A regional education authority equips school workshops with desktop filament 3D printers that pupils complete themselves. It is tendering for the chassis kit: frame, bed axis, lifting drive and controller.

1. 300 kits a year; price aim 380 dollars each. Wearing parts in standard sizes, sold by several makers.
2. Bed travel of at least 200 mm at 150 mm/s, carrying 0.8 kg, of which 0.3 kg is the print. The drive bears 26 N of steady pull, and the bed finds its own zero.
3. The bed's guides sag no more than 0.25 mm under that load.
4. The heated bed, bought separately, has M3 holes on a 209 mm square.
5. The print beam, bought separately, weighs up to 1.5 kg and pushes sideways with up to 10 N. It rides on upright 8 mm rods 365 mm apart, with at least 280 mm clear, and on M5 screws 17 mm inboard of them. Lift speed 3 mm/s.
6. Supply 12 V, 240 W for the finished printer. The controller also serves the beam's motor, the extruder and both heaters. Swapped supply leads do no harm.
7. Bench space 450 mm wide, 500 mm deep with bed travel, 420 mm high. Mass up to 7.5 kg, since printers are carried between rooms.
8. No rigid piece over 450 mm long or wide. Pupils assemble the kit with hand tools, and the frame comes out square without measuring.
9. A 50 N sideways shove at the base bends nothing for good.
10. Classrooms reach 35 °C. No sharp edges; terminals, fuses and any fan are guarded. A 30 N tug on a lead never reaches its terminal.
11. A bed guide or its bearings can be changed without opening the frame.
12. The maker is a small sheet-metal shop with no money for dedicated tools. Its deburring machine takes pieces up to 300 mm long.

---

**What has to be carried**

1. **Load cases.** The carriage will weigh about 0.6 kg, so 1.4 kg moves with the bed. The bed's drive pulls 26 N. The beam hangs 1.5 kg on the lifting screws and pushes 10 N sideways on its rods. A shove puts 50 N on the front of the base.

**A frame that squares itself**

2. **Flat plates that lock together.** Bolted aluminium profile must be squared with a measure, which need 8 rules out. A welded frame needs a jig and does not pack flat. Laser-cut plates carry their squareness in their slots and need no tools of their own, which serves the price.

3. **One kind of joint.** Two 7 mm tabs at 21 mm centres locate a plate. An M3 x 12 screw between them pulls its edge flat against the next plate, into a nut trapped in a cross-shaped slot. There are 28 such joints; the top caps have screws alone, since raised edges locate them. Slots are 3.5 mm wide for 3 mm plate; powder coat takes 0.28 mm of the play.

4. **3 mm mild steel S235.** The plates make up about 4.7 kg of a chassis estimated at 6 to 6.6 kg. Plate of 4 mm would add about 1.6 kg and pass the 7.5 kg limit. Triangular openings lighten the gantry.

5. **Gantry, side plates, end plates.** The gantry's window is 231 mm wide, and the 219 mm carriage passes with 6 mm on each side. Each side plate is a tall gusset behind the gantry and a 28 mm rail that runs through it to the front. Splitting it in two would add a joint on each side.

6. **Corner braces.** In the gantry's slot alone, a rail could swing within the play. A brace ties it 61 mm ahead. The shove then puts 25 N on each rail, 148 mm beyond the brace: 3.7 N m on 35 mm³ at the brace's slots, or 105 MPa against a yield of 235.

**Moving the bed**

7. **Belt, not screw.** An M8 screw of 1.25 mm pitch would have to turn at 7,200 rpm for 150 mm/s. A 20-tooth GT2 pulley moves the bed 40 mm a turn, so 225 rpm is enough. 26 N at 6.37 mm radius needs 0.17 N m; the NEMA 17 motor holds 0.3 N m at 1.2 A.

8. **Belt tension 15 N.** At 26 N of pull one run can go slack, since the shorter and stiffer run takes most of the change; whether the belt then skips is to be tested. The idler then feels 2 × 26 = 52 N, not the 30 N at rest, and 2 × 47 = 94 N if the motor stalls at the front stop. The idler stands 5.6 mm higher than the motor, which makes the lower run level. Both belt ends are held in that run, so tension stays the same along the travel.

9. **8 mm rods, 170 mm apart.** The worst case is the print at the plate's edge, beside the rod with one bush: 8.6 N at the middle of 342 mm gives 8.6 × 342³ / (48 × 206,000 × 201) = 0.17 mm, and 0.02 mm more from the rod's own weight. A 6 mm rod would sag over 0.5 mm.

10. **Three bushes.** Three LM8UU bushes settle the carriage's plane without strain; a fourth would need both rods exactly parallel in height. Each lies in a 9 mm window and is pressed up by a steel clip with a rubber pad.

11. **Belt clamps and home switch.** The printed PETG anchor is screwed fast. The tensioner slides 5 mm on shoulder screws; its setting screw, 50.5 mm up, is reached over the 45 mm front plate and under the carriage. The rear bush trips the home switch 0.4 mm before it meets its stop.

**Lifting the beam**

12. **Two motors, not one with a cross belt.** A cross belt needs its own pulleys, bearings and a path clear of the bed. Even with the whole beam on one M5 screw, the torque is 14.7 N × 0.8 mm / (2π × 0.25) = 7.5 N mm, against 150 rated. The bed's motor type serves here too, so the kit has one motor to stock.

13. **Shelves, gussets and caps.** The motors hang under shelves 49 mm up and clear the table by 6 mm. Two gussets stop each shelf from tilting about its 3 mm edge. The rods stand on the motors' faces and end in top caps, with a grip ring under each cap. The beam's 10 N, shared by two rods, bends them 0.08 mm.

**Power, heat and leads**

14. **Controller outside the right side plate**, clear of the bed. 240 W at 12 V is 20 A; fuses of 15 A and 7.5 A split the bed from the rest, and a transistor in the return blocks swapped leads. One driver feeds both lifting motors in series, which leaves drivers for beam and extruder.

15. **Cover, fan and ties.** A vented PETG cover shuts in terminals, fuses and drivers. A guarded 40 mm fan blows on the drivers. The builder's heavy leads are tied to a bar beside the board, and grommets guard the plates' edges.

**Making 300 a year**

- Plates: laser cut and powder coated. Small ones are tumbled. Gantry (390 mm) and side plates (372 mm) are too long for that, so a chamfer mill runs round their edges. The carriage is 219 mm square but 306 mm across its corners, 6 mm more than the tumbler takes, so it is milled too, all but eight edges: the six window edges on which the bushes seat, and the lower rims of the two 3.2 mm holes against which the tensioner's 4 mm shoulders are drawn. A chamfer of 0.3 mm would shift the bushes and leave the shoulders a ring 0.1 mm wide instead of 0.4 mm, so only the burr is stoned off there by hand.
- Belt guides: 0.6 mm stainless steel, laser cut and tumbled smooth for the belt.
- Clamps, keepers, switch holder, lead bar and cover: printed PETG, since no mould pays at this volume.
- Rods: hardened shafting, cut and chamfered, in seats of 8.2 mm before coating.
- Controller board: 1.6 mm FR4, etched and populated.
- Bought: motors, bushes, 608 idler bearing, belt, pulley, switch, fan and fasteners.

**Order of assembly**

1. Push the side plates through the gantry from behind; add the braces.
2. Build shelves, gussets and motors aside, and screw them on. Fit caps, upright rods and grip rings.
3. Fit lead bar and controller, then the rear plate with bed motor and switch, then the front plate with the idler.
4. Slide the bed rods in from the front, threading on the bushes, and clamp them behind the rear plate.
5. Lay on the carriage, clip the bushes, and thread and tension the belt.
6. Plug in and tie the leads; fit the cover with its fan.

For service, a bed rod slides out forwards once its keeper is loosened, and its bushes come out once their clips are off.

**Check against the brief**

1. Price: not costed; the parts must be priced against the 380 dollars before release. Flat plates, one joint, one motor type and no tools serve it. Wearing parts are standard: met.
2. Travel: met, 220 mm between stops, with a home switch for the zero. Pull at 150 mm/s: to be tested, since a stepper's torque falls with speed and the belt may skip. 26 N needs 0.17 N m, and the lift's rating for the same motor at the same 225 rpm is 0.15: unless its torque curve shows more, the bed needs more current or a stronger motor, and a tighter belt if it skips. Both stops act beside the left rod, so a stall there puts 47 × 85 / 70 = 57 N sideways on each left bush. A clip's 60 N keeps it in its window only up to 60 × 4.5 / 6 = 45 N, friction aside, so the pads must press harder or the stall's pull be cut; whether the clips then hold is to be tested.
3. Sag: 0.19 mm from the rods alone; give in plates and seats to be tested.
4. Bed holes: met, 209 mm square.
5. Beam: rod and screw spacing met; clear rod met, 316 mm. Lift speed needs 225 rpm, to be tested under load. Couplings from the motors' 5 mm shafts to the screws are not in the kit; the buyer must be asked whether they come with the beam, or two be added. Up to 14.7 N of thrust on one motor's bearings is to be tested; about 10 N is common for this size, so the maker must allow more or a thrust bearing be added. With one driver for two motors, a lost step on one side tilts the beam and must be set right by hand.
6. Supply and swapped leads: provided for, to be tested.
7. Size: met, 391 mm wide, 439 mm deep over the carriage's sweep, 374 mm high. Mass: 6 to 6.6 kg estimated for the chassis, to be weighed. With the 1.5 kg beam and a 0.5 kg bed the printer comes to 8 to 8.6 kg. The buyer must say whether the 7.5 kg is meant for that; if so it is missed, and up to 1.1 kg must come off.
8. Longest piece: met, 390 mm. Hand tools: keys, spanners and pliers do, provided that the switch's wires are soldered on before packing. Squareness: to be tested on the first kits.
9. Shove: the rails hold by calculation, with 105 MPa at their weakest section; the gantry's slotted sill, which the braces pull on, is to be tested.
10. Edges: broken on every plate, save the eight on the carriage that seat its bushes and the tensioner's shoulder screws; these are free of burr, and the bushes and shoulders cover them. Driver temperature at 35 °C: to be tested. Terminals, fuses and fan are guarded, but the lead notches and the port need a finger-probe test. Tug: missed. A pull on the last loop of a motor or switch lead, outside the side plate, reaches its plug. The fan's lead has no tie, and the right lifting motor's is tied only in front of the gantry. Before release the cover must grow down and outwards over the plugs and their last loops, with these two leads tied where they enter it and slack in the fan's for lifting it off; it must then come off before a motor is unplugged, and its airflow has to be tested. Its shape is still to be worked out: the loops stand about 4 mm beyond the present cover's face, and the right lifting motor's lead 17 mm. The heavy leads' ties are to be tested.
11. Service: met.
12. Shop limits: met, but the three long plates and the carriage cost a milling step, which adds to the price.

PETG under a heated bed may creep, so the belt's tension needs rechecking. It softens near 80 °C; how warm the belt clamps get must be measured before release.

The model does not yet have the changes called for in 2 and 10: its clips still press with 60 N against a stall of 47 N, and it still has the smaller cover, without the added ties and the slack in the fan's lead.

design.py (build123d, millimetres) builds the pieces and their assembly, and ends with product, the parts list, where each made piece names the folder of its shop programs. Its other words: bodies: what moves as one, the first standing still; joins: how the copies of a body hold; joints: a tree, each at 0 in the pose drawn; flexible: thin and springy; stops: copies that meet at the end of a range; couples: gears, screws, belts and cables; followers: pushed along until they touch; cables: drawn only; order: each copy with the way it comes from, and how far; show: about six seconds of the product at work; part_of: the larger machine; in_place: wound, tied or threaded where it sits; carries: the load of its use; yearly: how many are made in a year; spec: the ratings, loads, sizes and flows of such a product; drives: what moves each axis; tools: tool points with their payload. Part 1 of 3:

FILE: design.py
"""3D printer chassis: interlocking 3 mm steel plates, the belt-driven bed axis and both Z motors.
The X beam, Z screws, heated bed and print head are the builder's; their seats are here."""

import math
from functools import cache

from build123d import *


# ---- Plates, and the joint that all of them share: two tabs, a screw and a trapped nut
T = 3  # plate thickness
PLAY = 0.5  # slot over tab; the powder coat takes 0.28 of it
SEATED_PLAY = 1  # along a slot whose tab is placed by another seat; 0.36 stays at each end once coated
RAIL_PLAY = 1.2  # over the rail's height in the gantry; 0.46 stays above and below once coated
TAB_W = 7
TAB_PITCH = 21
TAB_LEAD_IN = 0.5
EDGE_BREAK = 0.3  # milled on gantry and side plates, tumbled on the others; the faces' edges are drawn square
RELIEF_D = 1  # in the slots' corners
M3, M3_HOLE = 3, 3.4
NUT_SEAT = 3  # from the edge to the face that the nut bears on
NUT_POCKET_W = 5.9
LOCK_NUT_POCKET, PLAIN_NUT_POCKET = 4.4, 2.8
SCREW_SLOT = 10  # room for the screw's tip
CABLE_HOLE = (16, 8)
CABLE_Z = 11.5  # the lowest cable holes
FOOT_LIFT = 1  # gantry and side plates clear the table by this between their feet

# ---- Frame: x across, y to the rear from the gantry's front face, z up
HEIGHT = 372
CAP_Z = HEIGHT - T
FRONT_Y, REAR_Y = -209, 130  # inner faces of the end plates
SIDE_X = 120.5  # middle of a side plate
BASE_Z = 25  # middle of the rails and of all base joints
RAIL_H = TAB_PITCH + TAB_W
SIDE_JOINT_Z = (65.5, 186.5, 347)
BRACKET_X = 6  # middle of the Y motor plates and the idler cheeks

# ---- Guide rods: plain 8 h6 shafting in laser-cut seats
ROD_D, ROD_CHAMFER = 8, 0.5
ROD_SEAT_D = 8.2  # 8.06 once coated
Y_ROD_X, Y_ROD_Z = 85, 49.5
Y_ROD_L = 350  # flush in front; its keeper grips the 5 behind the rear plate
Z_MOTOR_X, Z_AXIS_Y = 165.5, -29.5
Z_ROD_OFFSET = 17
Z_ROD_X = Z_MOTOR_X + Z_ROD_OFFSET
SHELF_Z = 49  # the shelf's underside, and the Z motor's face
Z_ROD_L = HEIGHT - SHELF_Z  # it stands on the motor's face
GRIP_RING_T, GRIP_RING_W, GRIP_RING_LUG = 0.8, (1.1, 2.1), 3.4  # under the top cap; it holds on a shaft with no groove
GRIP_RING_FLOAT = 0.2

# ---- Z motor shelves and their gussets
SHELF_W, SHELF_L, SHELF_R = 59, 49.5, 5
GUSSET_X = 24.5  # to each side of the motor
GUSSET_LEG, GUSSET_TIP, GUSSET_JOINT = 48, 2.5, 24.5

# ---- Gantry plate
UPRIGHT_X = 190
GANTRY_X = Z_MOTOR_X + SHELF_W / 2  # at the feet and the ears
GANTRY_FOOT_W, GANTRY_FOOT_H = 27, 56
EAR_Z, EAR_TAB_X = 358, 184
BEAM_X = 134.5  # the beam rises between the caps
WINDOW_X, SILL_Z, LINTEL_Z, WINDOW_R = 115.5, 32, 322, 8
NOTCH_Z, NOTCH_FLOOR_W, NOTCH_TOP_W = 17, 18, 32  # way for the belt and its anchor
SILL_CABLE_X = 105
LATTICE_X = (134.5, 169.5)  # the uprights' triangles stand on these lines in turn
LATTICE_Z, LATTICE_PITCH, LATTICE_COUNT, LATTICE_SIDE, LATTICE_R = 90, 50.6, 5, 44, 3
HALF_TRIANGLE = ((131, 343), (169.5, 343), (169.5, 320.5))
BEAM_LATTICE_Z = (336, 360)
BEAM_PITCH, BEAM_COUNT, BEAM_SIDE, BEAM_R = 43.3, 5, 30, 1.5

# ---- Side plates
SIDE_TOP_Y, SIDE_HEEL_Z = 34, 40  # ends of the slanted edge
SIDE_FOOT_L = 28
SIDE_TAB_L = 10
SIDE_CABLE_Y = (21.5, 61.5, 101.5)
SIDE_CABLE_Z, SIDE_CABLE_PITCH, SIDE_CABLE_COUNT = 97.5, 60.5, 4
BOARD_HOLES = ((16.5, 76.5), (99, 76.5), (97.8, 28.3), (22.8, 28.3))  # Arduino Mega pattern, as y and z

# ---- End plates
END_X, END_H, END_R = 130, 45, 5
END_FOOT_W, END_FOOT_H, END_FOOT_SLANT = 25, 6, 2.5
ROD_EAR_W, ROD_EAR_Z, ROD_EAR_MOUTH = 20, 52.5, 6.5
SPARE_X, SPARE_PITCH = (35, 66), 20  # holes for accessories
SPARE_Z = (BASE_Z - SPARE_PITCH / 2, BASE_Z + SPARE_PITCH / 2)

# ---- Y rod keepers behind the rear plate, measured inboard from the rod
KEEPER_T, KEEPER_EDGE = 8, 5
KEEPER_JAWS, KEEPER_JAW_TIP, KEEPER_MOUTH = (-12, 10), 7, 7.2
KEEPER_Z = (27, 47, 51.5)  # foot, shoulder, top
KEEPER_SLIT, KEEPER_HINGE = 2, 4
KEEPER_SCREW_Z, KEEPER_NUT_X, PINCH_HOLE = 42.5, 4.5, 3.6

# ---- Corner braces, measured from the corner of rail and gantry
BRACE_ALONG_GANTRY, BRACE_ALONG_RAIL = (33, 79), (38, 84)
BRACE_GANTRY_JOINT, BRACE_RAIL_JOINT, BRACE_TIP = 57, 61, 2
BRACE_SHIFT = T + 0.2  # the brace enters the gantry this far inboard, then slides into the rail

# ---- Top caps
CAP_OUTER_X, CAP_INNER_X, CAP_NOSE_X, CAP_FRONT_Y = 195.5, 109, 153, -42.5
CAP_REAR_Y = (16.5, 34.5, 12)  # at the outer edge, over the side plate, at the inner edge
CAP_R = 11
CAP_GANTRY_SCREW_X, CAP_SIDE_SCREW_Y = 159.5, 22
Z_SCREW_HOLE = 10

# ---- Stepper motor, NEMA 17
MOTOR_S, MOTOR_HOLES, MOTOR_PILOT_D, MOTOR_PILOT_H = 42.3, 31, 22, 2
MOTOR_CAP, MOTOR_STACK = 10.5, 22
MOTOR_L = 2 * MOTOR_CAP + MOTOR_STACK
MOTOR_CAP_CHAMFER, MOTOR_STACK_CHAMFER = 4, 6.5
MOTOR_SHAFT_D, MOTOR_SHAFT_L, MOTOR_FLAT, MOTOR_FLAT_L = 5, 24, 0.5, 15
MOTOR_TAP_DEPTH = 4.5
MOTOR_LEAD_Z = CABLE_Z - SHELF_Z  # the lead leaves the rear cap at -y
ROTOR_D, AIR_GAP, ROTOR_MAGNET = 22, 0.05, (18, 2)
POLES, POLE_W, POLE_SHOE_D, YOKE_D, COIL_T = 8, 3.5, 25, 36, 2.5
MOTOR_BEARING = (16, 5)  # 625
MOTOR_BEARING_Z = (-3 - MOTOR_BEARING[1], 3 - MOTOR_L)
TIE_SCREW_L, TIE_HEAD = 35, (5.5, 2.4)
PILOT_HOLE = 22.4
MOTOR_SCREW_D = 3
MOTOR_WASHER = (3.1, 5.6, 1)  # DIN 7980; it leaves 4 of an M3 x 8 in the motor

# ---- Y drive: GT2 belt, 20-tooth pulley, 608 idler. The belt is set to 15 N, when its upper run sounds at 75 Hz
BELT_PITCH, BELT_W, BELT_TEETH = 2, 6, 324
BELT_BACK, BELT_LAND = 0.38, 0.25  # outside and inside the pitch line
BELT_TOOTH = ((0.68, 0), (0.48, 0.47), (0.22, 0.71))  # half a tooth: along the belt, height over the land
PULLEY_TEETH, PULLEY_FLANGE_D, PULLEY_FLANGE_T, PULLEY_FACE, PULLEY_HUB_L = 20, 16, 1, 7, 7
PULLEY_GROOVE = (1.3, 0.75)
PULLEY_R = PULLEY_TEETH * BELT_PITCH / (2 * math.pi)
SET_SCREW_D, SET_SCREW_L = 3, 5
IDLER_BORE, IDLER_D, IDLER_W, IDLER_RING_D = 8, 22, 7, 12.5
IDLER_R = IDLER_D / 2 + BELT_LAND + BELT_TOOTH[-1][1]  # at the belt's pitch line
# Bearing, two shims and two belt guides are 8.8 together; the coated cheeks stand 8.86 apart
SHIM_D, SHIM_T = 14, 0.3
GUIDE_D, GUIDE_BORE, GUIDE_T = 25, 8.2, 0.6
Y_MOTOR_Y, Y_MOTOR_Z = 103, 30.5
BELT_Z = Y_MOTOR_Z - PULLEY_R  # the lower run is level, and pulls the carriage
IDLER_Y, IDLER_Z = -195, BELT_Z + IDLER_R
MOTOR_PLATE_HALF, MOTOR_PLATE_NOSE, MOTOR_PLATE_TOE = 19, 19.5, 5.5
KEY_SLOT_W = 5  # the hexagon key's way to the pulley's set screws
CHEEK_R, CHEEK_HEEL, M8_HOLE = 7.5, 12, 8.4
CHEEK_NUT_SEAT = 2  # keeps the nut outside the belt guides

# ---- Bed carriage, about its own middle
CARRIAGE_Y = -38  # where it stands
BED_HOLES = 209  # MK2 heated bed
ARM_W = 10
CARRIAGE_END, CARRIAGE_BAR = 84.5, 10
LEFT_EDGE, LEFT_LOBE, LEFT_LOBE_HALF = 90, 107, 11
RIGHT_EDGE, RIGHT_LOBE, RIGHT_LOBE_HALF = 83, 108, 13
WEB_HALF = 31.5  # the web between the two large openings
OPENING_X, OPENING_HALF, OPENING_TIP = (20, 80, 60), 25, 5  # side openings: inner, outer left, outer right
ANCHOR_HOLE_X, ANCHOR_HOLE_Y = 12.5, 17.5
BUSH_D, BUSH_L, BUSH_GROOVE = 15, 24, (14.3, 1.1, 17.5)  # LM8UU
BUSH_Y = 35
BUSHES = ((-Y_ROD_X, -BUSH_Y), (-Y_ROD_X, BUSH_Y), (Y_ROD_X, 0))
BUSH_WINDOW_W, BUSH_END_PLAY = 9, 0.3
CARRIAGE_Z = Y_ROD_Z + math.sqrt(BUSH_D**2 - BUSH_WINDOW_W**2) / 2  # it lies on the bushes by its windows' edges
CLIP_SCREW_X, CLIP_W, CLIP_BELOW = 15, 42, 14.5
CLIP_ABOVE = CARRIAGE_Z - Y_ROD_Z  # its legs seat on the carriage
PAD_T, PAD_SQUEEZE, PAD_LIP, PAD_GRIP, PAD_ARC = 2, 0.4, (1, 3), 0.2, 120  # rubber U profile in the clip's cradle
CRADLE_R = BUSH_D / 2 + PAD_T

# ---- Belt anchor and belt tensioner, each along y from its end of the belt
BELT_END = 10  # the rear end, from the carriage's middle
JAW_X, JAW_Z, JAW_L = 4, (20, 30), 12
JAW_LEG_X, JAW_FLANGE_X = (4.5, 8.5), 17.5  # to the side of the belt
JAW_PLAY, BRIDGE_STEP = 0.1, 0.4
ANCHOR_FLANGE_T, ANCHOR_EDGE, ANCHOR_NUT_SEAT = 8, 5, 4
SHOULDER_D, SHOULDER_L, SHOULDER_HEAD, SHOULDER_THREAD_L = 4, 10, (7, 3), 7  # the two screws on which the tensioner slides
SHOULDER_HOLE = 3.2  # a close fit, which leaves the shoulder a seat on the carriage
TENSIONER_PLAY, TENSIONER_SLOT_W = 0.3, 4.4
TENSIONER_TRAVEL = 5  # two and a half teeth
TENSIONER_NOSE, TENSION_NUT_Y = -26, -21.2
TENSION_Z, TENSION_SCREW_L = 50.5, 20  # between the front plate's top edge and the carriage
PRINTED_POCKET_W, PRINTED_POCKET_L = 5.7, 4.2  # for an M3 lock nut

# ---- Y home switch, 20 x 10 with lever, and its holder
SWITCH_L, SWITCH_H, SWITCH_T, SWITCH_FOOT = 19.8, 10.2, 6.4, 2.9
SWITCH_HOLES, SWITCH_HOLE_D = 9.5, 2.35
SWITCH_HINGE, LEVER_L, LEVER_W, LEVER_LIFT = (-8.6, 7.6), 18, 3.6, 12.5
PLUNGER_X, PLUNGER_D = -2.5, 2
SWITCH_PRESSED = 8.7  # the lever over the holes at the rear stop; it switches at 9.1 and bottoms at 8.3
SWITCH_SETTING = 1.2  # each way, in the holder's slots
SWITCH_TERMINALS, TERMINAL = (-8, 0.8, 8), (0.5, 6.4, 3.2)
SWITCH_Z = 35  # it stands under the left rod
HOME = 96  # carriage travel to the rear stop
REAR_STOP_Y = CARRIAGE_Y + HOME + BUSH_Y + BUSH_L / 2
SWITCH_Y = REAR_STOP_Y + SWITCH_PRESSED  # the same end of the rear bush presses the lever and meets the stop
HOLDER_X = -SPARE_X[1]
HOLDER_T, HOLDER_WEB, HOLDER_Z, HOLDER_EDGE, M2_HOLE = 4, 6, (7, 23, 41, 52), 5.5, 2.4
HOLDER_CHIN, HOLDER_ROD_GAP = 5, 0.5
EYE_Y, EYE_Z, EYE_D = 116, 13, 4.5  # the holder's eye, which takes the wires' pull
FRONT_END = FRONT_Y + BUSH_L / 2 + BUSH_Y - CARRIAGE_Y  # travel until the front bush meets the front plate

# ---- Controller, on the outer face of the right side plate
BOARD_L, BOARD_W, BOARD_T, BOARD_R, BOARD_HOLE_D = 106, 68, 1.6, 2, 3.2
BOARD_Y, BOARD_Z = 8, 19  # its lower front corner
SPACER_D, SPACER_L = 6, 5
BOARD_X = SIDE_X + T / 2 + SPACER_L
SOCKET_PITCH, SOCKET_W, SOCKET_H, SOCKET_WALL, PLUG_H = 2.5, 5.75, 7, 0.8, 9.8  # JST XH
PLUG_GRIP = 0.04
MOTOR_SOCKETS = {name: (25 + 13.6 * k, 4.8) for k, name in enumerate(("Z right", "Z left", "E", "X", "Y"))}
HOME_SOCKET = (99.5, 4.8)
FAN_SOCKET = (6, 4.8)
HEADER_PITCH, HEADER_W, HEADER_BASE, HEADER_LATCH, HEADER_PIN = 2.54, 5.8, 3.2, (1, 11.7), (0.64, 7.5)  # Molex KK 254; latch and pin: thick, high
FAN_PLUG = (5.6, 3.8, 12.8)
TERMINALS_X = (21, 33, 45)  # supply, bed and hot end, along the board
RESET_Y, USB_Y, DISPLAY_Y = 55, 41.8, 22.4  # up the board's rear edge
STANDOFF_AF, STANDOFF_L = 5.5, 15
GROMMET_WALL, GROMMET_LIP = 1.5, 1.5
LEAD_D, WIRE_D = 4, 1.4
TIE_W, TIE_T, TIE_LOCK = 2.5, 1, (5, 4.7, 3.6)  # cable tie: strap, and head

# ---- The controller's cover and lead bar, in the board's own coordinates
COVER_WALL, COVER_GAP, COVER_CHAMFER, COVER_BOSS_D = 1.6, 1, 10, 8
COVER_ROOF = 3.2  # the upper wall, which the leads and knocks come to
COVER_LID = 1.7  # six whole layers, on which the fan's screws seat
COVER_RIM, COVER_TOP = -2.3, 23.7  # the tallest part reaches 20.7
COVER_SKIRT_Y, COVER_SKIRT_GAP = 10, 1.5  # the motor plugs lie open below it
VENT_W, VENT_L, VENT_PITCH, VENT_COUNT = 2, 16, 5, 3
VENT_GROUPS = ((17, 23), (88, 23), (17, 46))  # over the two outer drivers, and between regulator and fuses
THIN_LEADS_X = 80  # fans, thermistors and the X switch
COVER_TOP_NOTCHES = ((TERMINALS_X[1], 34, 10), (THIN_LEADS_X, 6, 18))  # middle, width, height
COVER_PORT_Y, COVER_PORT_H = (DISPLAY_Y - 7, RESET_Y + 2.5), 14.6  # for the display's ribbon, the USB plug and the reset button
SKIRT_VENT_Z, SKIRT_VENT_COUNT = 7, 7
BAR_T, BAR_BOSS_D = 2.4, 7.6
SADDLE_W, SADDLE_Y, SADDLE_H, SADDLE_TUNNEL = 6, (73, 80), 9, (3.2, 2)

# ---- The drivers' fan and its finger guard on the cover
FAN_MIDDLE = (55, 37)  # the screws' heads lie between the transistors
FAN_S = 40  # side of the square frame
FAN_T = 10  # depth of the frame
FAN_P = 32  # pitch of the four screw holes
FAN_HOLE = 3.5  # screw hole
FAN_FL = 5  # thickness of each of the two flanges
FAN_BORE = 37.4  # air duct's inner diameter
FAN_HUB = 21  # rotor hub's diameter
FAN_BLADES = 7  # blades
FAN_ARMS = 3  # struts that hold the motor
FAN_ARM = 2  # depth of the struts
FAN_WIRE = 1.2  # lead's outer diameter
FAN_TAIL = 12  # the leads lie this far along the cover
FAN_GUARD_T, FAN_GUARD_R, FAN_GUARD_BAR = 1, 4, 1.2

LOW = (Align.CENTER, Align.CENTER, Align.MIN)
SIDES = (-1, 1)
TO_RIGHT, TO_LEFT, TO_REAR, TO_FRONT, TO_FLOOR = (0, 90, 0), (0, -90, 0), (-90, 0, 0), (90, 0, 0), (180, 0, 0)  # turns that point a part's z axis


def edge_at(x, y, facing):
    """A joint on a plate's edge; its tabs point to the side named."""
    return Location((x, y), {"up": 0, "left": 90, "down": 180, "right": 270}[facing])


# Joints on each plate's edges, in the flat
SIDE_JOINTS = [edge_at(T, z, "left") for z in SIDE_JOINT_Z]
SIDE_FRONT_JOINT, SIDE_REAR_JOINT = edge_at(FRONT_Y, BASE_Z, "left"), edge_at(REAR_Y, BASE_Z, "right")
SIDE_CAP_JOINT = edge_at(CAP_SIDE_SCREW_Y, CAP_Z, "up")
GANTRY_CAP_JOINTS = [edge_at(s * CAP_GANTRY_SCREW_X, CAP_Z, "up") for s in SIDES]
BRACE_JOINTS = [edge_at(-BRACE_GANTRY_JOINT, 0, "up"), edge_at(0, -BRACE_RAIL_JOINT, "right")]
SHELF_JOINT = edge_at(0, -Z_AXIS_Y, "up")
GUSSET_TOP_JOINT, GUSSET_BACK_JOINT = edge_at(-GUSSET_JOINT, 0, "up"), edge_at(0, -GUSSET_JOINT, "right")
MOTOR_PLATE_JOINT = edge_at(REAR_Y - Y_MOTOR_Y, BASE_Z - Y_MOTOR_Z, "right")
CHEEK_JOINT = edge_at(0, BASE_Z, "left")
CLIP_JOINTS = [edge_at(s * CLIP_SCREW_X, CLIP_ABOVE, "up") for s in SIDES]


# ---------------------------------------------------------------- sketches that the plates share
def outline(*corners):
    """A polygon through corners (x, y), rounded at those given as (x, y, radius)."""
    with BuildSketch() as shape:
        with BuildLine():
            Polyline(*[c[:2] for c in corners], close=True)
        make_face()
        for x, y, radius in (c for c in corners if len(c) == 3):
            fillet(shape.vertices().sort_by_distance((x, y, 0))[0], radius)
    return shape.sketch


def symmetric(*half):
    """The outline whose right half runs through these corners."""
    return outline(*half, *[(-x, *rest) for x, *rest in reversed(half)])


def triangle(side, radius):
    """An equilateral opening that stands on the x axis."""
    return outline((-side / 2, 0, radius), (side / 2, 0, radius), (0, side * math.sin(math.radians(60)), radius))


@cache
def tabs():
    with BuildSketch() as pair:
        with GridLocations(TAB_PITCH, 0, 2, 1):
            Rectangle(TAB_W, T, align=(Align.CENTER, Align.MIN))
        chamfer(pair.vertices().group_by(Axis.Y)[-1], TAB_LEAD_IN)
    return pair.sketch


@cache
def nut_slot(pocket=LOCK_NUT_POCKET, seat=NUT_SEAT):
    """The cross-shaped slot for an M3 screw and its nut, 5.5 across flats."""
    with BuildSketch() as cross:
        Rectangle(M3_HOLE, SCREW_SLOT, align=(Align.CENTER, Align.MAX))
        with Locations((0, -seat)):
            Rectangle(NUT_POCKET_W, pocket, align=(Align.CENTER, Align.MAX))
    return cross.sketch


@cache
def slots(play=PLAY, longer=0):
    """Two slots along x with the screw's hole between them; they may be longer toward -x."""
    length = TAB_W + play + longer
    with BuildSketch() as seat:
        with Locations(*[((s * TAB_PITCH - longer) / 2, 0) for s in SIDES]):
            Rectangle(length, T + PLAY)
            with GridLocations(length - RELIEF_D, T + PLAY, 2, 2):
                Circle(RELIEF_D / 2)
        Circle(M3_HOLE / 2)
    return seat.sketch


@cache
def motor_seat():
    """NEMA 17 face: pilot and four M3 holes."""
    with BuildSketch() as seat:
        Circle(PILOT_HOLE / 2)
        with GridLocations(MOTOR_HOLES, MOTOR_HOLES, 2, 2):
            Circle(M3_HOLE / 2)
    return seat.sketch


# ---------------------------------------------------------------- laser-cut plates, each flat on z = 0
def make_gantry_plate():
    foot, step = GANTRY_X - GANTRY_FOOT_W, GANTRY_X - UPRIGHT_X
    with BuildPart() as plate:
        with BuildSketch():
            add(symmetric((foot - FOOT_LIFT, FOOT_LIFT), (foot, 0), (GANTRY_X, 0, 5), (GANTRY_X, GANTRY_FOOT_H, 3), (UPRIGHT_X, GANTRY_FOOT_H + step, 5),
                          (UPRIGHT_X, EAR_Z, 4.5), (GANTRY_X, EAR_Z, EDGE_BREAK), (GANTRY_X, HEIGHT, EDGE_BREAK), (EAR_TAB_X, HEIGHT, EDGE_BREAK),
                          (EAR_TAB_X, CAP_Z), (BEAM_X, CAP_Z), (BEAM_X, HEIGHT, EDGE_BREAK)))
            # the window, with the belt's notch in its sill
            add(symmetric((NOTCH_FLOOR_W / 2, NOTCH_Z, 2), (NOTCH_TOP_W / 2, SILL_Z, 2), (WINDOW_X, SILL_Z, WINDOW_R), (WINDOW_X, LINTEL_Z, WINDOW_R)), mode=Mode.SUBTRACT)
            # the beam's lattice, with a hole for a cable tie between each two triangles
            for k in range(BEAM_COUNT):
                with Locations(Location(((k - BEAM_COUNT // 2) * BEAM_PITCH, BEAM_LATTICE_Z[1 - k % 2]), 0 if k % 2 else 180)):
                    add(triangle(BEAM_SIDE, BEAM_R), mode=Mode.SUBTRACT)
            with Locations((0, SIDE_JOINT_Z[-1])):
                with GridLocations(BEAM_PITCH, 0, BEAM_COUNT - 1, 1):
                    Circle(M3_HOLE / 2, mode=Mode.SUBTRACT)
            for s in SIDES:
                # the upright's lattice
                for k in range(LATTICE_COUNT):
                    with Locations(Location((s * LATTICE_X[k % 2], LATTICE_Z + k * LATTICE_PITCH), s * (90 if k % 2 else -90))):
                        add(triangle(LATTICE_SIDE, LATTICE_R), mode=Mode.SUBTRACT)
                add(outline(*[(s * x, z, LATTICE_R) for x, z in HALF_TRIANGLE]), mode=Mode.SUBTRACT)
                # seats of the side plate, the gussets and the shelf; the side plate's top joint, next to the cap, sets its height
                with Locations(*[Location((s * SIDE_X, z), 90) for z in SIDE_JOINT_Z[:-1]]):
                    add(slots(SEATED_PLAY), mode=Mode.SUBTRACT)
                upright = [(SIDE_X, SIDE_JOINT_Z[-1])] + [(Z_MOTOR_X + g * GUSSET_X, SHELF_Z - GUSSET_JOINT) for g in SIDES]
                with Locations(*[Location((s * x, z), 90) for x, z in upright], Location((s * Z_MOTOR_X, SHELF_Z + T / 2))):
                    add(slots(), mode=Mode.SUBTRACT)
                with Locations((s * SIDE_X, BASE_Z)):
                    Rectangle(T + PLAY, RAIL_H + RAIL_PLAY, mode=Mode.SUBTRACT)
                # the brace's slots are longer, so that it goes in without springing the rail
                with Locations(Location((s * (SIDE_X - T / 2 - BRACE_GANTRY_JOINT), BASE_Z), 90 - s * 90)):
                    add(slots(longer=BRACE_SHIFT), mode=Mode.SUBTRACT)
                with Locations((s * Z_MOTOR_X, CABLE_Z), (s * SILL_CABLE_X, CABLE_Z)):
                    SlotOverall(*CABLE_HOLE, mode=Mode.SUBTRACT)
            with Locations(*GANTRY_CAP_JOINTS):
                add(nut_slot(), mode=Mode.SUBTRACT)
        extrude(amount=T)
    return plate.part


def make_side_plate():
    """The tall gusset behind the gantry, and the rail that reaches through it to the front plate."""
    rail_top, rail_bottom = BASE_Z + RAIL_H / 2, BASE_Z - RAIL_H / 2
    toe, heel = T + SIDE_FOOT_L, REAR_Y - SIDE_FOOT_L
    joints = [*SIDE_JOINTS, SIDE_FRONT_JOINT, SIDE_REAR_JOINT]
    with BuildPart() as plate:
        with BuildSketch():
            add(outline((T, 0), (toe, 0), (toe + FOOT_LIFT, FOOT_LIFT), (heel - FOOT_LIFT, FOOT_LIFT), (heel, 0), (REAR_Y, 0), (REAR_Y, SIDE_HEEL_Z),
                        (SIDE_TOP_Y, CAP_Z), (T + SIDE_TAB_L, CAP_Z), (T + SIDE_TAB_L, HEIGHT), (T, HEIGHT),
                        (T, rail_top), (FRONT_Y, rail_top), (FRONT_Y, rail_bottom), (T, rail_bottom)))
            with Locations(*joints):
                add(tabs())
            with Locations(*joints, SIDE_CAP_JOINT):
                add(nut_slot(), mode=Mode.SUBTRACT)
            with Locations((-BRACE_RAIL_JOINT, BASE_Z)):
                add(slots(SEATED_PLAY), mode=Mode.SUBTRACT)
            # cable holes: along the foot, above the controller and up the front edge
            with Locations(*[(y, CABLE_Z) for y in SIDE_CABLE_Y], *[(y, SIDE_CABLE_Z) for y in SIDE_CABLE_Y[:2]]):
                SlotOverall(*CABLE_HOLE, mode=Mode.SUBTRACT)
            with Locations(*[(SIDE_CABLE_Y[0] + 1, SIDE_CABLE_Z + (k + 1) * SIDE_CABLE_PITCH) for k in range(SIDE_CABLE_COUNT)]):
                SlotOverall(*CABLE_HOLE, rotation=90, mode=Mode.SUBTRACT)
            with Locations(*BOARD_HOLES):
                Circle(M3_HOLE / 2, mode=Mode.SUBTRACT)
        extrude(amount=T)
    return plate.part


def make_end_plate():
    foot, ear_in, ear_out = END_X - END_FOOT_W, Y_ROD_X - ROD_EAR_W / 2, Y_ROD_X + ROD_EAR_W / 2
    with BuildPart() as plate:
        with BuildSketch():
            add(symmetric((foot - END_FOOT_SLANT, END_FOOT_H, 1), (foot, 0, 1), (END_X, 0, END_R), (END_X, END_H, END_R),
                          (ear_out, END_H, 1), (ear_out, ROD_EAR_Z, 1), (ear_in, ROD_EAR_Z, 1), (ear_in, END_H, 1)))
            # the ears close more than half way round the rods
            with Locations(*[(s * Y_ROD_X, Y_ROD_Z) for s in SIDES]):
                Circle(ROD_SEAT_D / 2, mode=Mode.SUBTRACT)
                Rectangle(ROD_EAR_MOUTH, ROD_D, align=(Align.CENTER, Align.MIN), mode=Mode.SUBTRACT)
            with Locations(*[Location((s * x, BASE_Z), 90) for s in SIDES for x in (BRACKET_X, SIDE_X)]):
                add(slots(), mode=Mode.SUBTRACT)
            with Locations(*[(s * x, z) for s in SIDES for x in SPARE_X for z in SPARE_Z]):
                Circle(M3_HOLE / 2, mode=Mode.SUBTRACT)
        extrude(amount=T)
    return plate.part


def make_corner_brace():
    (near_x, far_x), (near_y, far_y) = BRACE_ALONG_GANTRY, BRACE_ALONG_RAIL
    with BuildPart() as brace:
        with BuildSketch():
            add(outline((-near_x, 0), (-far_x, 0), (-far_x, -BRACE_TIP), (-BRACE_TIP, -far_y), (0, -far_y), (0, -near_y)))
            with Locations(*BRACE_JOINTS):
                add(tabs())
                add(nut_slot(), mode=Mode.SUBTRACT)
        extrude(amount=T)
    return brace.part


def make_motor_shelf():
    """About the Z motor's axis, with the rod at +x."""
    back = -Z_AXIS_Y
    with BuildPart() as shelf:
        with BuildSketch():
            add(symmetric((SHELF_W / 2, back - SHELF_L, SHELF_R), (SHELF_W / 2, back)))
            with Locations(SHELF_JOINT):
                add(tabs())
                add(nut_slot(), mode=Mode.SUBTRACT)
            with Locations(*[Location((s * GUSSET_X, back - GUSSET_JOINT), 90) for s in SIDES]):
                add(slots(SEATED_PLAY), mode=Mode.SUBTRACT)
            add(motor_seat(), mode=Mode.SUBTRACT)
            with Locations((Z_ROD_OFFSET, 0)):
                Circle(ROD_SEAT_D / 2, mode=Mode.SUBTRACT)
        extrude(amount=T)
    return shelf.part


def make_shelf_gusset():
    with BuildPart() as gusset:
        with BuildSketch():
            add(outline((0, 0), (-GUSSET_LEG, 0), (-GUSSET_LEG, -GUSSET_TIP, 2), (-GUSSET_TIP, -GUSSET_LEG, 2), (0, -GUSSET_LEG)))
            with Locations(GUSSET_TOP_JOINT, GUSSET_BACK_JOINT):
                add(tabs())
                add(nut_slot(), mode=Mode.SUBTRACT)
        extrude(amount=T)
    return gusset.part


def make_top_cap():
    """About the Z motor's axis, with the rod at +x. It hooks round the gantry's beam and takes a tab of gantry and side plate."""
    outer_y, peak_y, inner_y = CAP_REAR_Y
    gap = PLAY / 2
    with BuildPart() as cap:
        with BuildSketch():
            with Locations((-Z_MOTOR_X, -Z_AXIS_Y)):
                add(outline((CAP_OUTER_X, CAP_FRONT_Y, CAP_R), (CAP_OUTER_X, outer_y, CAP_R), (SIDE_X, peak_y, 4), (CAP_INNER_X, inner_y, 8), (CAP_INNER_X, T + gap),
                            (BEAM_X + gap, T + gap), (BEAM_X + gap, 0), (CAP_NOSE_X, CAP_FRONT_Y, CAP_R)))
                with Locations((EAR_TAB_X - gap, T / 2)):
                    Rectangle(CAP_OUTER_X - EAR_TAB_X + PLAY, T + PLAY, align=(Align.MIN, Align.CENTER), mode=Mode.SUBTRACT)
                with Locations((SIDE_X, T)):
                    Rectangle(T + PLAY, SIDE_TAB_L + gap, align=(Align.CENTER, Align.MIN), mode=Mode.SUBTRACT)
                with Locations((CAP_GANTRY_SCREW_X, T / 2), (SIDE_X, CAP_SIDE_SCREW_Y)):
                    Circle(M3_HOLE / 2, mode=Mode.SUBTRACT)
            Circle(Z_SCREW_HOLE / 2, mode=Mode.SUBTRACT)
            with Locations((Z_ROD_OFFSET, 0)):
                Circle(ROD_SEAT_D / 2, mode=Mode.SUBTRACT)
        extrude(amount=T)
    return cap.part


def make_y_motor_plate():
    """About the Y motor's axis. A plain nut holds it: a lock nut would meet the motor."""
    back, half, toe = REAR_Y - Y_MOTOR_Y, MOTOR_PLATE_HALF, MOTOR_PLATE_TOE
    with BuildPart() as plate:
        with BuildSketch():
            add(outline((-MOTOR_PLATE_NOSE, half, 2), (-MOTOR_PLATE_NOSE, -half, 2), (back - 2 * toe + 2, -half, 2), (back - toe + 2, -half - toe, 2),
                        (back, -half - toe), (back, half - toe), (back - toe, half, 2)))
            with Locations(MOTOR_PLATE_JOINT):
                add(tabs())
                add(nut_slot(PLAIN_NUT_POCKET), mode=Mode.SUBTRACT)
            add(motor_seat(), mode=Mode.SUBTRACT)
            Rectangle(MOTOR_PLATE_NOSE, KEY_SLOT_W, align=(Align.MAX, Align.CENTER), mode=Mode.SUBTRACT)
        extrude(amount=T)
    return plate.part


def make_idler_cheek():
    """From the front plate's inner face, at its height over the table. A thin nut holds it, clear of the belt guide."""
    axle = IDLER_Y - FRONT_Y
    with BuildPart() as cheek:
        with BuildSketch():
            add(outline((0, END_FOOT_H), (CHEEK_HEEL, END_FOOT_H, 3), (axle + CHEEK_R, IDLER_Z - 3, CHEEK_R), (axle + CHEEK_R, END_H, CHEEK_R), (0, END_H)))
            with Locations(CHEEK_JOINT):
                add(tabs())
                add(nut_slot(PLAIN_NUT_POCKET, CHEEK_NUT_SEAT), mode=Mode.SUBTRACT)
            with Locations((axle, IDLER_Z)):
                Circle(M8_HOLE / 2, mode=Mode.SUBTRACT)
        extrude(amount=T)
    return cheek.part


def make_carriage():
    """Two bushes on the left and one on the right; all slanted edges run at 45 degrees."""
    left_rise, right_rise = LEFT_LOBE - LEFT_EDGE, RIGHT_LOBE - RIGHT_EDGE
    half = [(RIGHT_LOBE, RIGHT_LOBE_HALF, 5), (RIGHT_EDGE, RIGHT_LOBE_HALF + right_rise, 5), (RIGHT_EDGE, CARRIAGE_END), (-LEFT_EDGE, CARRIAGE_END),
            (-LEFT_EDGE, BUSH_Y + LEFT_LOBE_HALF + left_rise, 5), (-LEFT_LOBE, BUSH_Y + LEFT_LOBE_HALF, 5),
            (-LEFT_LOBE, BUSH_Y - LEFT_LOBE_HALF, 5), (-LEFT_EDGE, BUSH_Y - LEFT_LOBE_HALF - left_rise, 5)]
    bar = CARRIAGE_END - CARRIAGE_BAR
    inner, left, right = OPENING_X
    slant = OPENING_HALF - OPENING_TIP
    with BuildPart() as carriage:
        with BuildSketch():
            add(outline(*half, *[(x, -y, *radius) for x, y, *radius in reversed(half)]))
            for angle in (45, -45):  # the four arms that carry the bed
                SlotCenterToCenter(BED_HOLES * math.sqrt(2), ARM_W, rotation=angle)
            for s in SIDES:
                add(symmetric((WEB_HALF, s * WEB_HALF, 5), (bar, s * bar, 6)), mode=Mode.SUBTRACT)
            left_half = [(-inner, OPENING_TIP), (-inner - slant, OPENING_HALF), (slant - left, OPENING_HALF), (-left, OPENING_TIP)]
            right_half = [(inner, OPENING_TIP), (inner + slant, OPENING_HALF), (right, OPENING_HALF)]
            for corners in (left_half, right_half):
                add(outline(*[(x, y, 5) for x, y in corners], *[(x, -y, 5) for x, y in reversed(corners)]), mode=Mode.SUBTRACT)
            with Locations(*BUSHES):
                Rectangle(BUSH_WINDOW_W, BUSH_L + BUSH_END_PLAY, mode=Mode.SUBTRACT)
                with GridLocations(2 * CLIP_SCREW_X, 0, 2, 1):
                    Circle(M3_HOLE / 2, mode=Mode.SUBTRACT)
            with GridLocations(BED_HOLES, BED_HOLES, 2, 2):
                Circle(M3_HOLE / 2, mode=Mode.SUBTRACT)
            with Locations(*[(ANCHOR_HOLE_X, y) for y in (0, ANCHOR_HOLE_Y)], (0, -ANCHOR_HOLE_Y)):
                Circle(M3_HOLE / 2, mode=Mode.SUBTRACT)
            with Locations(*[(-ANCHOR_HOLE_X, y) for y in (0, ANCHOR_HOLE_Y)]):
                Circle(SHOULDER_HOLE / 2, mode=Mode.SUBTRACT)
        extrude(amount=T)
    return carriage.part


def make_bush_clip():
    """About the bush's axis. Its screws draw its legs hard against the carriage; the pad in its cradle then presses the bush into the window with about 60 N."""
    with BuildPart() as clip:
        with BuildSketch():
            add(symmetric((CLIP_W / 2, -CLIP_BELOW, 1.5), (CLIP_W / 2, CLIP_ABOVE, 1)))
            with Locations((0, PAD_SQUEEZE)):
                Circle(CRADLE_R, mode=Mode.SUBTRACT)
                Rectangle(2 * CRADLE_R, BUSH_D, align=(Align.CENTER, Align.MIN), mode=Mode.SUBTRACT)
            with Locations(*CLIP_JOINTS):
                add(nut_slot(), mode=Mode.SUBTRACT)
        extrude(amount=T)
    return clip.part


def make_belt_guide():
    """Stands still beside the idler and keeps the belt on it."""
    return ring(GUIDE_BORE, GUIDE_D, GUIDE_T)


# ---------------------------------------------------------------- guide rods
def guide_rod(length):
    with BuildPart() as rod:
        Cylinder(ROD_D / 2, length, align=LOW)
        chamfer(rod.edges().filter_by(GeomType.CIRCLE), ROD_CHAMFER)
    return rod.part


def make_y_rod():
    return guide_rod(Y_ROD_L)


def make_z_rod():
    return guide_rod(Z_ROD_L)


def make_rod_keeper():
    """A split clamp, low enough for the carriage to pass, that keeps a Y rod from sliding and turning. The right one is the left one turned over."""
    (outer, inner), (foot, shoulder, top) = KEEPER_JAWS, KEEPER_Z
    hole_x, hole_z = Y_ROD_X - SPARE_X[1], SPARE_Z[1]
    with BuildPart() as keeper:
        with BuildSketch():
            add(outline((outer, foot, 3), (hole_x + KEEPER_EDGE, foot, 3), (hole_x + KEEPER_EDGE, hole_z + KEEPER_EDGE, 3), (inner, KEEPER_SCREW_Z - PINCH_HOLE),
                        (inner, shoulder), (KEEPER_JAW_TIP, top), (-KEEPER_JAW_TIP, top), (outer, shoulder)))
            with Locations((0, Y_ROD_Z)):
                Circle(ROD_D / 2, mode=Mode.SUBTRACT)
                Rectangle(KEEPER_MOUTH, ROD_D, align=(Align.CENTER, Align.MIN), mode=Mode.SUBTRACT)
                SlotOverall(2 * (Y_ROD_Z - foot - KEEPER_HINGE), KEEPER_SLIT, rotation=90, mode=Mode.SUBTRACT)
            with Locations((KEEPER_NUT_X, KEEPER_SCREW_Z)):
                Rectangle(PLAIN_NUT_POCKET, PRINTED_POCKET_W, align=(Align.MIN, Align.CENTER), mode=Mode.SUBTRACT)
            with Locations((hole_x, hole_z)):
                Circle(M3_HOLE / 2, mode=Mode.SUBTRACT)
        extrude(amount=KEEPER_T)
        with Locations(Location((outer, KEEPER_SCREW_Z, KEEPER_T / 2), TO_LEFT)):
            Hole(PINCH_HOLE / 2, inner - outer)
    return keeper.part


# ---------------------------------------------------------------- the belt and what holds its ends
# The belt runs from the tensioner round pulley and idler to the anchor.
BELT_SPAN = math.hypot(Y_MOTOR_Y - IDLER_Y, IDLER_Z - Y_MOTOR_Z)
BELT_SLOPE = 2 * math.asin((IDLER_R - PULLEY_R) / BELT_SPAN)  # of the upper run
BELT_WRAPS = (PULLEY_R * (math.pi - BELT_SLOPE), IDLER_R * (math.pi + BELT_SLOPE))
BELT_GAP = 2 * (Y_MOTOR_Y - IDLER_Y) + sum(BELT_WRAPS) - BELT_TEETH * BELT_PITCH  # between its ends, before it is drawn tight
BELT_ENDS_Y = (CARRIAGE_Y + BELT_END, CARRIAGE_Y + BELT_END - BELT_GAP)  # rear, front
BELT_RUNS = (Y_MOTOR_Y - BELT_ENDS_Y[0], BELT_WRAPS[0], Y_MOTOR_Y - IDLER_Y, BELT_WRAPS[1])


def on_belt(s, out):
    """The point (y, z) that lies s along the belt and out beyond its pitch line."""
    rear, round_pulley, upper, round_idler = BELT_RUNS
    if s <= rear:
        return Y_MOTOR_Y - rear + s, BELT_Z - out
    if (s := s - rear) <= round_pulley + upper:
        turn, run = min(s, round_pulley) / PULLEY_R, max(s - round_pulley, 0)
        return Y_MOTOR_Y + (PULLEY_R + out) * math.sin(turn) + run * math.cos(turn), Y_MOTOR_Z - (PULLEY_R + out) * math.cos(turn) + run * math.sin(turn)
    s -= round_pulley + upper
    turn = math.pi - BELT_SLOPE + min(s, round_idler) / IDLER_R
    return IDLER_Y + (IDLER_R + out) * math.sin(turn) + max(s - round_idler, 0), IDLER_Z - (IDLER_R + out) * math.cos(turn)


def toothed_side(count, grown=0.0):
    """Points (along, inward from the pitch line) of that many GT2 teeth."""
    tooth = [(-u, h) for u, h in BELT_TOOTH] + list(BELT_TOOTH[::-1])
    return [((k + 0.5) * BELT_PITCH + u, BELT_LAND + h + grown) for k in range(count) for u, h in tooth]


def make_belt():
    a, b, c, d = (sum(BELT_RUNS[:k + 1]) for k in range(4))
    back = lambda s: on_belt(s, BELT_BACK)
    teeth = toothed_side(BELT_TEETH + int(BELT_GAP / BELT_PITCH))
    inside = Wire.make_polygon([on_belt(s, -h) for s, h in teeth])
    with BuildLine() as smooth:
        ThreePointArc(back(a), back((a + b) / 2), back(b))
        Line(back(b), back(c))
        ThreePointArc(back(c), back((c + d) / 2), back(d))
        Line(back(d), back(a))
    with BuildPart() as belt:
        extrude(Plane.YZ.offset(-BELT_W / 2) * Face(smooth.wire(), [inside]), BELT_W, dir=(1, 0, 0), clean=False)
    return belt.part


def belt_grip():
    """A slot that takes the belt from the side, tooth for tooth, from x = 0 to the jaw's length."""
    under, land = BELT_Z - BELT_BACK - JAW_PLAY, BELT_Z + BELT_LAND + JAW_PLAY
    return outline((0, under), (0, land), *[(s, BELT_Z + h) for s, h in toothed_side(JAW_L // BELT_PITCH, JAW_PLAY)], (JAW_L, land), (JAW_L, under))


def belt_jaw(under, reach):
    """Grips six teeth of the belt's lower run. Its leg passes beside the upper run, and widens to reach along a flange whose underside lies at under."""
    (inner, outer), (bottom, top) = JAW_LEG_X, JAW_Z
    with BuildPart() as jaw:
        with Locations((-outer, 0, bottom)):
            Box(outer + JAW_X, JAW_L, top - bottom, align=Align.MIN)
        with BuildSketch(Plane.YZ.offset(-outer)):
            add(outline((0, top), (JAW_L, top), (JAW_L, under), (reach, under)))
        extrude(amount=outer - inner)
        with BuildSketch(Plane.YZ.offset(-BELT_W / 2 - JAW_PLAY)):
            add(belt_grip())
        extrude(amount=outer + JAW_X, mode=Mode.SUBTRACT)
    return jaw.part


def make_belt_anchor():
    """Holds the belt's front end fast under the carriage, with its nuts in pockets."""
    holes = [(-ANCHOR_HOLE_X, BELT_END - BELT_GAP - y) for y in (0, ANCHOR_HOLE_Y)]
    under, reach = CARRIAGE_Z - ANCHOR_FLANGE_T, holes[1][1] - ANCHOR_EDGE
    with BuildPart() as anchor:
        add(belt_jaw(under, reach))
        with BuildSketch(Plane.XY.offset(under)):
            with Locations((-JAW_FLANGE_X, reach)):
                Rectangle(JAW_FLANGE_X - JAW_LEG_X[0], JAW_L - reach, align=Align.MIN)
            with Locations(*holes):
                Circle(M3_HOLE / 2, mode=Mode.SUBTRACT)
        extrude(amount=ANCHOR_FLANGE_T)
        with BuildSketch(Plane.XY.offset(under)):
            with Locations(*holes):
                RegularPolygon(PRINTED_POCKET_W / 2, 6, major_radius=False, rotation=90)
        extrude(amount=ANCHOR_FLANGE_T - ANCHOR_NUT_SEAT, mode=Mode.SUBTRACT)
    return anchor.part


def make_belt_tensioner():
    """Holds the belt's rear end, and slides under the carriage on two shoulder screws. The tension screw, in a lock nut, bears on the front one
    and draws it forward; the belt's pull keeps it there. It is set from the front, over the front plate, with the bed on and nothing to slacken."""
    under, posts = CARRIAGE_Z - SHOULDER_L + TENSIONER_PLAY, [y - BELT_END for y in (0, ANCHOR_HOLE_Y)]
    with BuildPart() as tensioner:
        add(belt_jaw(under, JAW_Z[1] - under))
        with BuildSketch(Plane.XY.offset(under)):
            with Locations((-JAW_FLANGE_X, TENSIONER_NOSE)):
                Rectangle(JAW_FLANGE_X - JAW_LEG_X[0], JAW_L - TENSIONER_NOSE, align=Align.MIN)
            with Locations(*[(-ANCHOR_HOLE_X, y) for y in posts]):
                SlotCenterToCenter(TENSIONER_TRAVEL, TENSIONER_SLOT_W, rotation=90, mode=Mode.SUBTRACT)
            with Locations((-ANCHOR_HOLE_X, posts[1])):
                Rectangle(TENSIONER_SLOT_W, JAW_L, align=(Align.CENTER, Align.MIN), mode=Mode.SUBTRACT)  # the rear slot is open
        extrude(amount=CARRIAGE_Z - under)
        with Locations(Location((-ANCHOR_HOLE_X, TENSIONER_NOSE, TENSION_Z), TO_FRONT)):
            Hole(M3_HOLE / 2, posts[0] - TENSIONER_NOSE)
        # the nut drops in from above, and the carriage shuts it in
        with BuildSketch(Plane.XZ.offset(-TENSION_NUT_Y)):
            with Locations((-ANCHOR_HOLE_X, TENSION_Z)):
                RegularPolygon(PRINTED_POCKET_W / 2, 6, major_radius=False, rotation=90)
                Rectangle(PRINTED_POCKET_W, SHOULDER_L, align=(Align.CENTER, Align.MIN))
        extrude(amount=-PRINTED_POCKET_L, mode=Mode.SUBTRACT)
        # two steps in the pocket's face, which the printer bridges in straight lines
        with Locations((-ANCHOR_HOLE_X, TENSION_NUT_Y, TENSION_Z)):
            for k, width in enumerate((PRINTED_POCKET_W, M3_HOLE), 1):
                Box(width, k * BRIDGE_STEP, M3_HOLE, align=(Align.CENTER, Align.MAX, Align.CENTER), mode=Mode.SUBTRACT)
    return tensioner.part


def make_switch_holder():
    """From its screws and the rear plate's inner face. The switch is set in slots on the web, whose nose stops the rear bush."""
    bottom, chin, base_top, top = HOLDER_Z
    rod_x, stop_y = -Y_ROD_X - HOLDER_X, REAR_STOP_Y - REAR_Y
    web_x = rod_x + SWITCH_T / 2
    with BuildPart() as holder:
        with BuildSketch(Plane.XZ):
            add(outline((web_x, bottom), (HOLDER_EDGE, bottom, 3), (HOLDER_EDGE, base_top, 3), (web_x + HOLDER_WEB, top), (web_x, top)))
            with Locations(*[(0, z) for z in SPARE_Z]):
                Circle(M3_HOLE / 2, mode=Mode.SUBTRACT)
        extrude(amount=HOLDER_WEB)
        with BuildSketch(Plane.YZ.offset(web_x)):
            add(outline((0, top), (stop_y, top), (stop_y, chin, 3), (stop_y + HOLDER_CHIN, bottom, 3), (0, bottom)))
            with Locations(*[(SWITCH_Y - REAR_Y, SWITCH_Z + s * SWITCH_HOLES / 2) for s in SIDES]):
                SlotCenterToCenter(2 * SWITCH_SETTING, M2_HOLE, mode=Mode.SUBTRACT)
            with Locations((EYE_Y - REAR_Y, EYE_Z)):
                Circle(EYE_D / 2, mode=Mode.SUBTRACT)
        extrude(amount=HOLDER_WEB)
        with BuildSketch(Plane.XZ):
            with Locations((rod_x, Y_ROD_Z)):
                Circle(ROD_D / 2 + HOLDER_ROD_GAP)
        extrude(amount=-stop_y, mode=Mode.SUBTRACT)
        with BuildSketch(Plane.XZ.offset(HOLDER_T)):
            with Locations(*[(0, z) for z in SPARE_Z]):
                RegularPolygon(PRINTED_POCKET_W / 2, 6, major_radius=False, rotation=90)  # keeps the nut from turning
        extrude(amount=HOLDER_WEB - HOLDER_T, mode=Mode.SUBTRACT)
    return holder.part


# ---------------------------------------------------------------- the controller, about the board's lower front corner
BOARD_FIXINGS = [(y - BOARD_Y, z - BOARD_Z) for y, z in BOARD_HOLES]


def make_controller_board():
    with BuildPart() as board:
        with BuildSketch():
            RectangleRounded(BOARD_L, BOARD_W, BOARD_R, align=Align.MIN)
            with Locations(*BOARD_FIXINGS):
                Circle(BOARD_HOLE_D / 2, mode=Mode.SUBTRACT)
        extrude(amount=BOARD_T)
    return board.part


def cover_body(inset, roof, top):
    """The cover's outside, or with an inset and no roof the room in it; its front edge is bevelled."""
    front, rear = inset - COVER_GAP - COVER_WALL, BOARD_L + COVER_GAP + COVER_WALL - inset
    bevel = COVER_CHAMFER - inset / 2
    with BuildPart() as body:
        with BuildSketch(Plane.XZ.offset(-COVER_SKIRT_Y - inset)):
            add(outline((front, COVER_RIM), (rear, COVER_RIM), (rear, top), (front + bevel, top), (front, top - bevel)))
        extrude(amount=COVER_SKIRT_Y + inset - BOARD_W - COVER_GAP - roof)
    return body.part

def make_controller_cover():
    """Shuts in terminals, fuses, transistors and drivers. It lifts off over the leads; the reset button and the USB socket are used with it on."""
    seat = BOARD_T + STANDOFF_L
    with BuildPart() as cover:
        add(cover_body(0, COVER_ROOF, COVER_TOP))
        add(cover_body(COVER_WALL, 0, COVER_TOP - COVER_LID), mode=Mode.SUBTRACT)
        with Locations((-COVER_GAP, COVER_SKIRT_Y, COVER_RIM)):
            Box(BOARD_L + 2 * COVER_GAP, COVER_WALL, BOARD_T + COVER_SKIRT_GAP - COVER_RIM, align=Align.MIN, mode=Mode.SUBTRACT)  # the skirt clears the board
        with Locations(*[(x, y, COVER_RIM) for x, y in BOARD_FIXINGS]):
            Cylinder(COVER_BOSS_D / 2, seat - COVER_RIM, align=LOW, mode=Mode.SUBTRACT)  # and the standoffs
        with Locations(*[(x, y, seat) for x, y in BOARD_FIXINGS]):
            Cylinder(COVER_BOSS_D / 2, COVER_TOP - seat, align=LOW)
            Hole(M3_HOLE / 2)
        # the fan blows in at the middle; the air passes drivers and transistors, and leaves by the vents, the skirt, the notches and the port
        with Locations((*FAN_MIDDLE, COVER_TOP)):
            Hole(FAN_BORE / 2, COVER_LID)
            with GridLocations(FAN_P, FAN_P, 2, 2):
                Hole(M3_HOLE / 2, COVER_LID)
        with Locations(*[(x, y, COVER_TOP) for x, y in VENT_GROUPS]):
            with GridLocations(VENT_PITCH, 0, VENT_COUNT, 1):
                Box(VENT_W, VENT_L, 2 * COVER_LID, mode=Mode.SUBTRACT)
        with Locations((BOARD_L / 2, COVER_SKIRT_Y, SKIRT_VENT_Z)):
            with GridLocations(2 * VENT_PITCH, 0, SKIRT_VENT_COUNT, 1):
                Box(2 * VENT_W, 2 * COVER_WALL, seat - SKIRT_VENT_Z, align=LOW, mode=Mode.SUBTRACT)
        for x, width, height in COVER_TOP_NOTCHES:
            with Locations((x, BOARD_W + COVER_GAP, COVER_RIM)):
                Box(width, 2 * COVER_ROOF, height - COVER_RIM, align=LOW, mode=Mode.SUBTRACT)
        with Locations((BOARD_L + COVER_GAP, COVER_PORT_Y[0], COVER_RIM)):
            Box(COVER_WALL, COVER_PORT_Y[1] - COVER_PORT_Y[0], COVER_PORT_H - COVER_RIM, align=Align.MIN, mode=Mode.SUBTRACT)
    return cover.part


def make_lead_bar():
    """Lies under the board as its two upper spacers. The supply, bed and hot-end leads and the thin ones are each tied to a saddle,
    so that no pull reaches a terminal, and leave round the side plate's rear edge."""
    (front, y), (rear, _) = BOARD_FIXINGS[:2]
    (near, far), r = SADDLE_Y, BAR_BOSS_D / 2
    saddles = [(x, (near + far) / 2, -SPACER_L) for x in (*TERMINALS_X, THIN_LEADS_X)]
    with BuildPart() as bar:
        with BuildSketch(Plane.XY.offset(-SPACER_L)):
            add(outline((front - r, y - r, r), (rear + r, y - r, r), (rear + r, near, r), (front - r, near, r)))
        extrude(amount=BAR_T)
        with Locations((front, y, -SPACER_L), (rear, y, -SPACER_L)):
            Cylinder(r, SPACER_L, align=LOW)
            Hole(M3_HOLE / 2)
        with Locations(*saddles):
            Box(SADDLE_W, far - near, SADDLE_H, align=LOW)
            with Locations((0, 0, SADDLE_H / 2)):
                Box(SADDLE_W, *SADDLE_TUNNEL, mode=Mode.SUBTRACT)
    return bar.part


# ---------------------------------------------------------------- bought: the stepper, with its face on z = 0 and its shaft up
def motor_square(corner):
    with BuildSketch() as square:
        Rectangle(MOTOR_S, MOTOR_S)
        chamfer(square.vertices(), corner)
    return square.sketch


def make_motor_front_cap():
    with BuildPart() as cap:
        extrude(motor_square(MOTOR_CAP_CHAMFER), -MOTOR_CAP, dir=(0, 0, 1))
        Cylinder(MOTOR_PILOT_D / 2, MOTOR_PILOT_H, align=LOW)
        with Locations((0, 0, MOTOR_PILOT_H)):
            CounterBoreHole(MOTOR_SHAFT_D / 2 + 0.5, MOTOR_SHAFT_D, 1)
        with Locations((0, 0, -MOTOR_CAP)):
            Cylinder(YOKE_D / 2, COIL_T + 1, align=LOW, mode=Mode.SUBTRACT)  # room for the coils' ends
            Cylinder(MOTOR_BEARING[0] / 2, MOTOR_CAP + MOTOR_BEARING_Z[0] + MOTOR_BEARING[1], align=LOW, mode=Mode.SUBTRACT)
        with GridLocations(MOTOR_HOLES, MOTOR_HOLES, 2, 2):
            Hole(MOTOR_SCREW_D / 2)  # M3, for the mounting screws in front and the tie screws behind
    return cap.part


def make_motor_stator():
    with BuildPart() as stator:
        with BuildSketch(Plane.XY.offset(-MOTOR_CAP)):
            add(motor_square(MOTOR_STACK_CHAMFER))
            Circle(YOKE_D / 2, mode=Mode.SUBTRACT)
            Circle(POLE_SHOE_D / 2)
            with PolarLocations(0, POLES):
                Rectangle(YOKE_D / 2 + 1, POLE_W, align=(Align.MIN, Align.CENTER))
            with PolarLocations(0, POLES, 180 / POLES):
                Rectangle(POLE_SHOE_D / 2 + 1, 1.5, align=(Align.MIN, Align.CENTER), mode=Mode.SUBTRACT)
            Circle(ROTOR_D / 2 + AIR_GAP, mode=Mode.SUBTRACT)  # the poles' fine teeth are left off
            with GridLocations(MOTOR_HOLES, MOTOR_HOLES, 2, 2):
                Circle(M3_HOLE / 2, mode=Mode.SUBTRACT)
        extrude(amount=-MOTOR_STACK)
    return stator.part


def make_motor_winding():
    with BuildPart() as coils:
        with BuildSketch(*[Plane.YZ.rotated((0, 0, 360 / POLES * k)).offset(POLE_SHOE_D / 2 + 0.3) for k in range(POLES)]):
            with Locations((0, -MOTOR_L / 2)):
                RectangleRounded(POLE_W + 2 * COIL_T, MOTOR_STACK + 2 * COIL_T, COIL_T)
                Rectangle(POLE_W, MOTOR_STACK, mode=Mode.SUBTRACT)
        extrude(amount=(YOKE_D - POLE_SHOE_D) / 2 - 1)
    return coils.part


def make_motor_rear_cap():
    with BuildPart() as cap:
        with BuildSketch(Plane.XY.offset(-MOTOR_L)):
            add(motor_square(MOTOR_CAP_CHAMFER))
        extrude(amount=MOTOR_CAP)
        with Locations((0, 0, MOTOR_CAP - MOTOR_L)):
            Hole(YOKE_D / 2, COIL_T + 1)
            CounterBoreHole(MOTOR_SHAFT_D - 1, MOTOR_BEARING[0] / 2, MOTOR_CAP - MOTOR_L - MOTOR_BEARING_Z[1])
        with Locations(Location((0, 0, -MOTOR_L), (180, 0, 0))):
            with GridLocations(MOTOR_HOLES, MOTOR_HOLES, 2, 2):
                CounterBoreHole(M3_HOLE / 2, TIE_HEAD[0] / 2 + 0.25, TIE_HEAD[1] + 0.1)
        with Locations(Location((0, -MOTOR_S / 2, MOTOR_LEAD_Z), (90, 0, 0))):
            Hole(LEAD_D / 2 + 0.25, (MOTOR_S - YOKE_D) / 2 + 2)  # the lead's way out
    return cap.part


def make_motor_rotor():
    # Shaft, magnet and two cups; the cups' fifty teeth are left off
    with BuildPart() as rotor:
        with Locations((0, 0, MOTOR_BEARING_Z[1])):
            Cylinder(MOTOR_SHAFT_D / 2, MOTOR_SHAFT_L - MOTOR_BEARING_Z[1], align=LOW)
        chamfer(rotor.edges().filter_by(GeomType.CIRCLE), 0.3)
        with Locations((0, 0, -MOTOR_L / 2)):
            Cylinder(ROTOR_D / 2, MOTOR_STACK)
            Cylinder(ROTOR_D, ROTOR_MAGNET[1], mode=Mode.SUBTRACT)
            Cylinder(ROTOR_MAGNET[0] / 2, ROTOR_MAGNET[1])
            Cylinder(MOTOR_SHAFT_D / 2 + 1, MOTOR_BEARING_Z[0] - MOTOR_BEARING_Z[1] - MOTOR_BEARING[1])  # shoulders for the bearings
        with Locations((MOTOR_SHAFT_D / 2 - MOTOR_FLAT, 0, MOTOR_SHAFT_L)):
            Box(MOTOR_SHAFT_D, MOTOR_SHAFT_D, MOTOR_FLAT_L, align=(Align.MIN, Align.CENTER, Align.MAX), mode=Mode.SUBTRACT)
    return rotor.part


def make_motor_bearing():
    return ring(MOTOR_SHAFT_D + 0.02, *MOTOR_BEARING)


def make_motor_tie_screws():
    with BuildPart() as screws:
        with Locations((0, 0, 0.1 - MOTOR_L)):
            with GridLocations(MOTOR_HOLES, MOTOR_HOLES, 2, 2):
                Cylinder(TIE_HEAD[0] / 2, TIE_HEAD[1], align=LOW)
                Cylinder(MOTOR_SCREW_D / 2, TIE_HEAD[1] + TIE_SCREW_L, align=LOW)
    return screws.part


# ---------------------------------------------------------------- bought: drive parts
def ring(bore, outside, length):
    with BuildPart() as sleeve:
        with BuildSketch():
            Circle(outside / 2)
            Circle(bore / 2, mode=Mode.SUBTRACT)
        extrude(amount=length)
    return sleeve.part
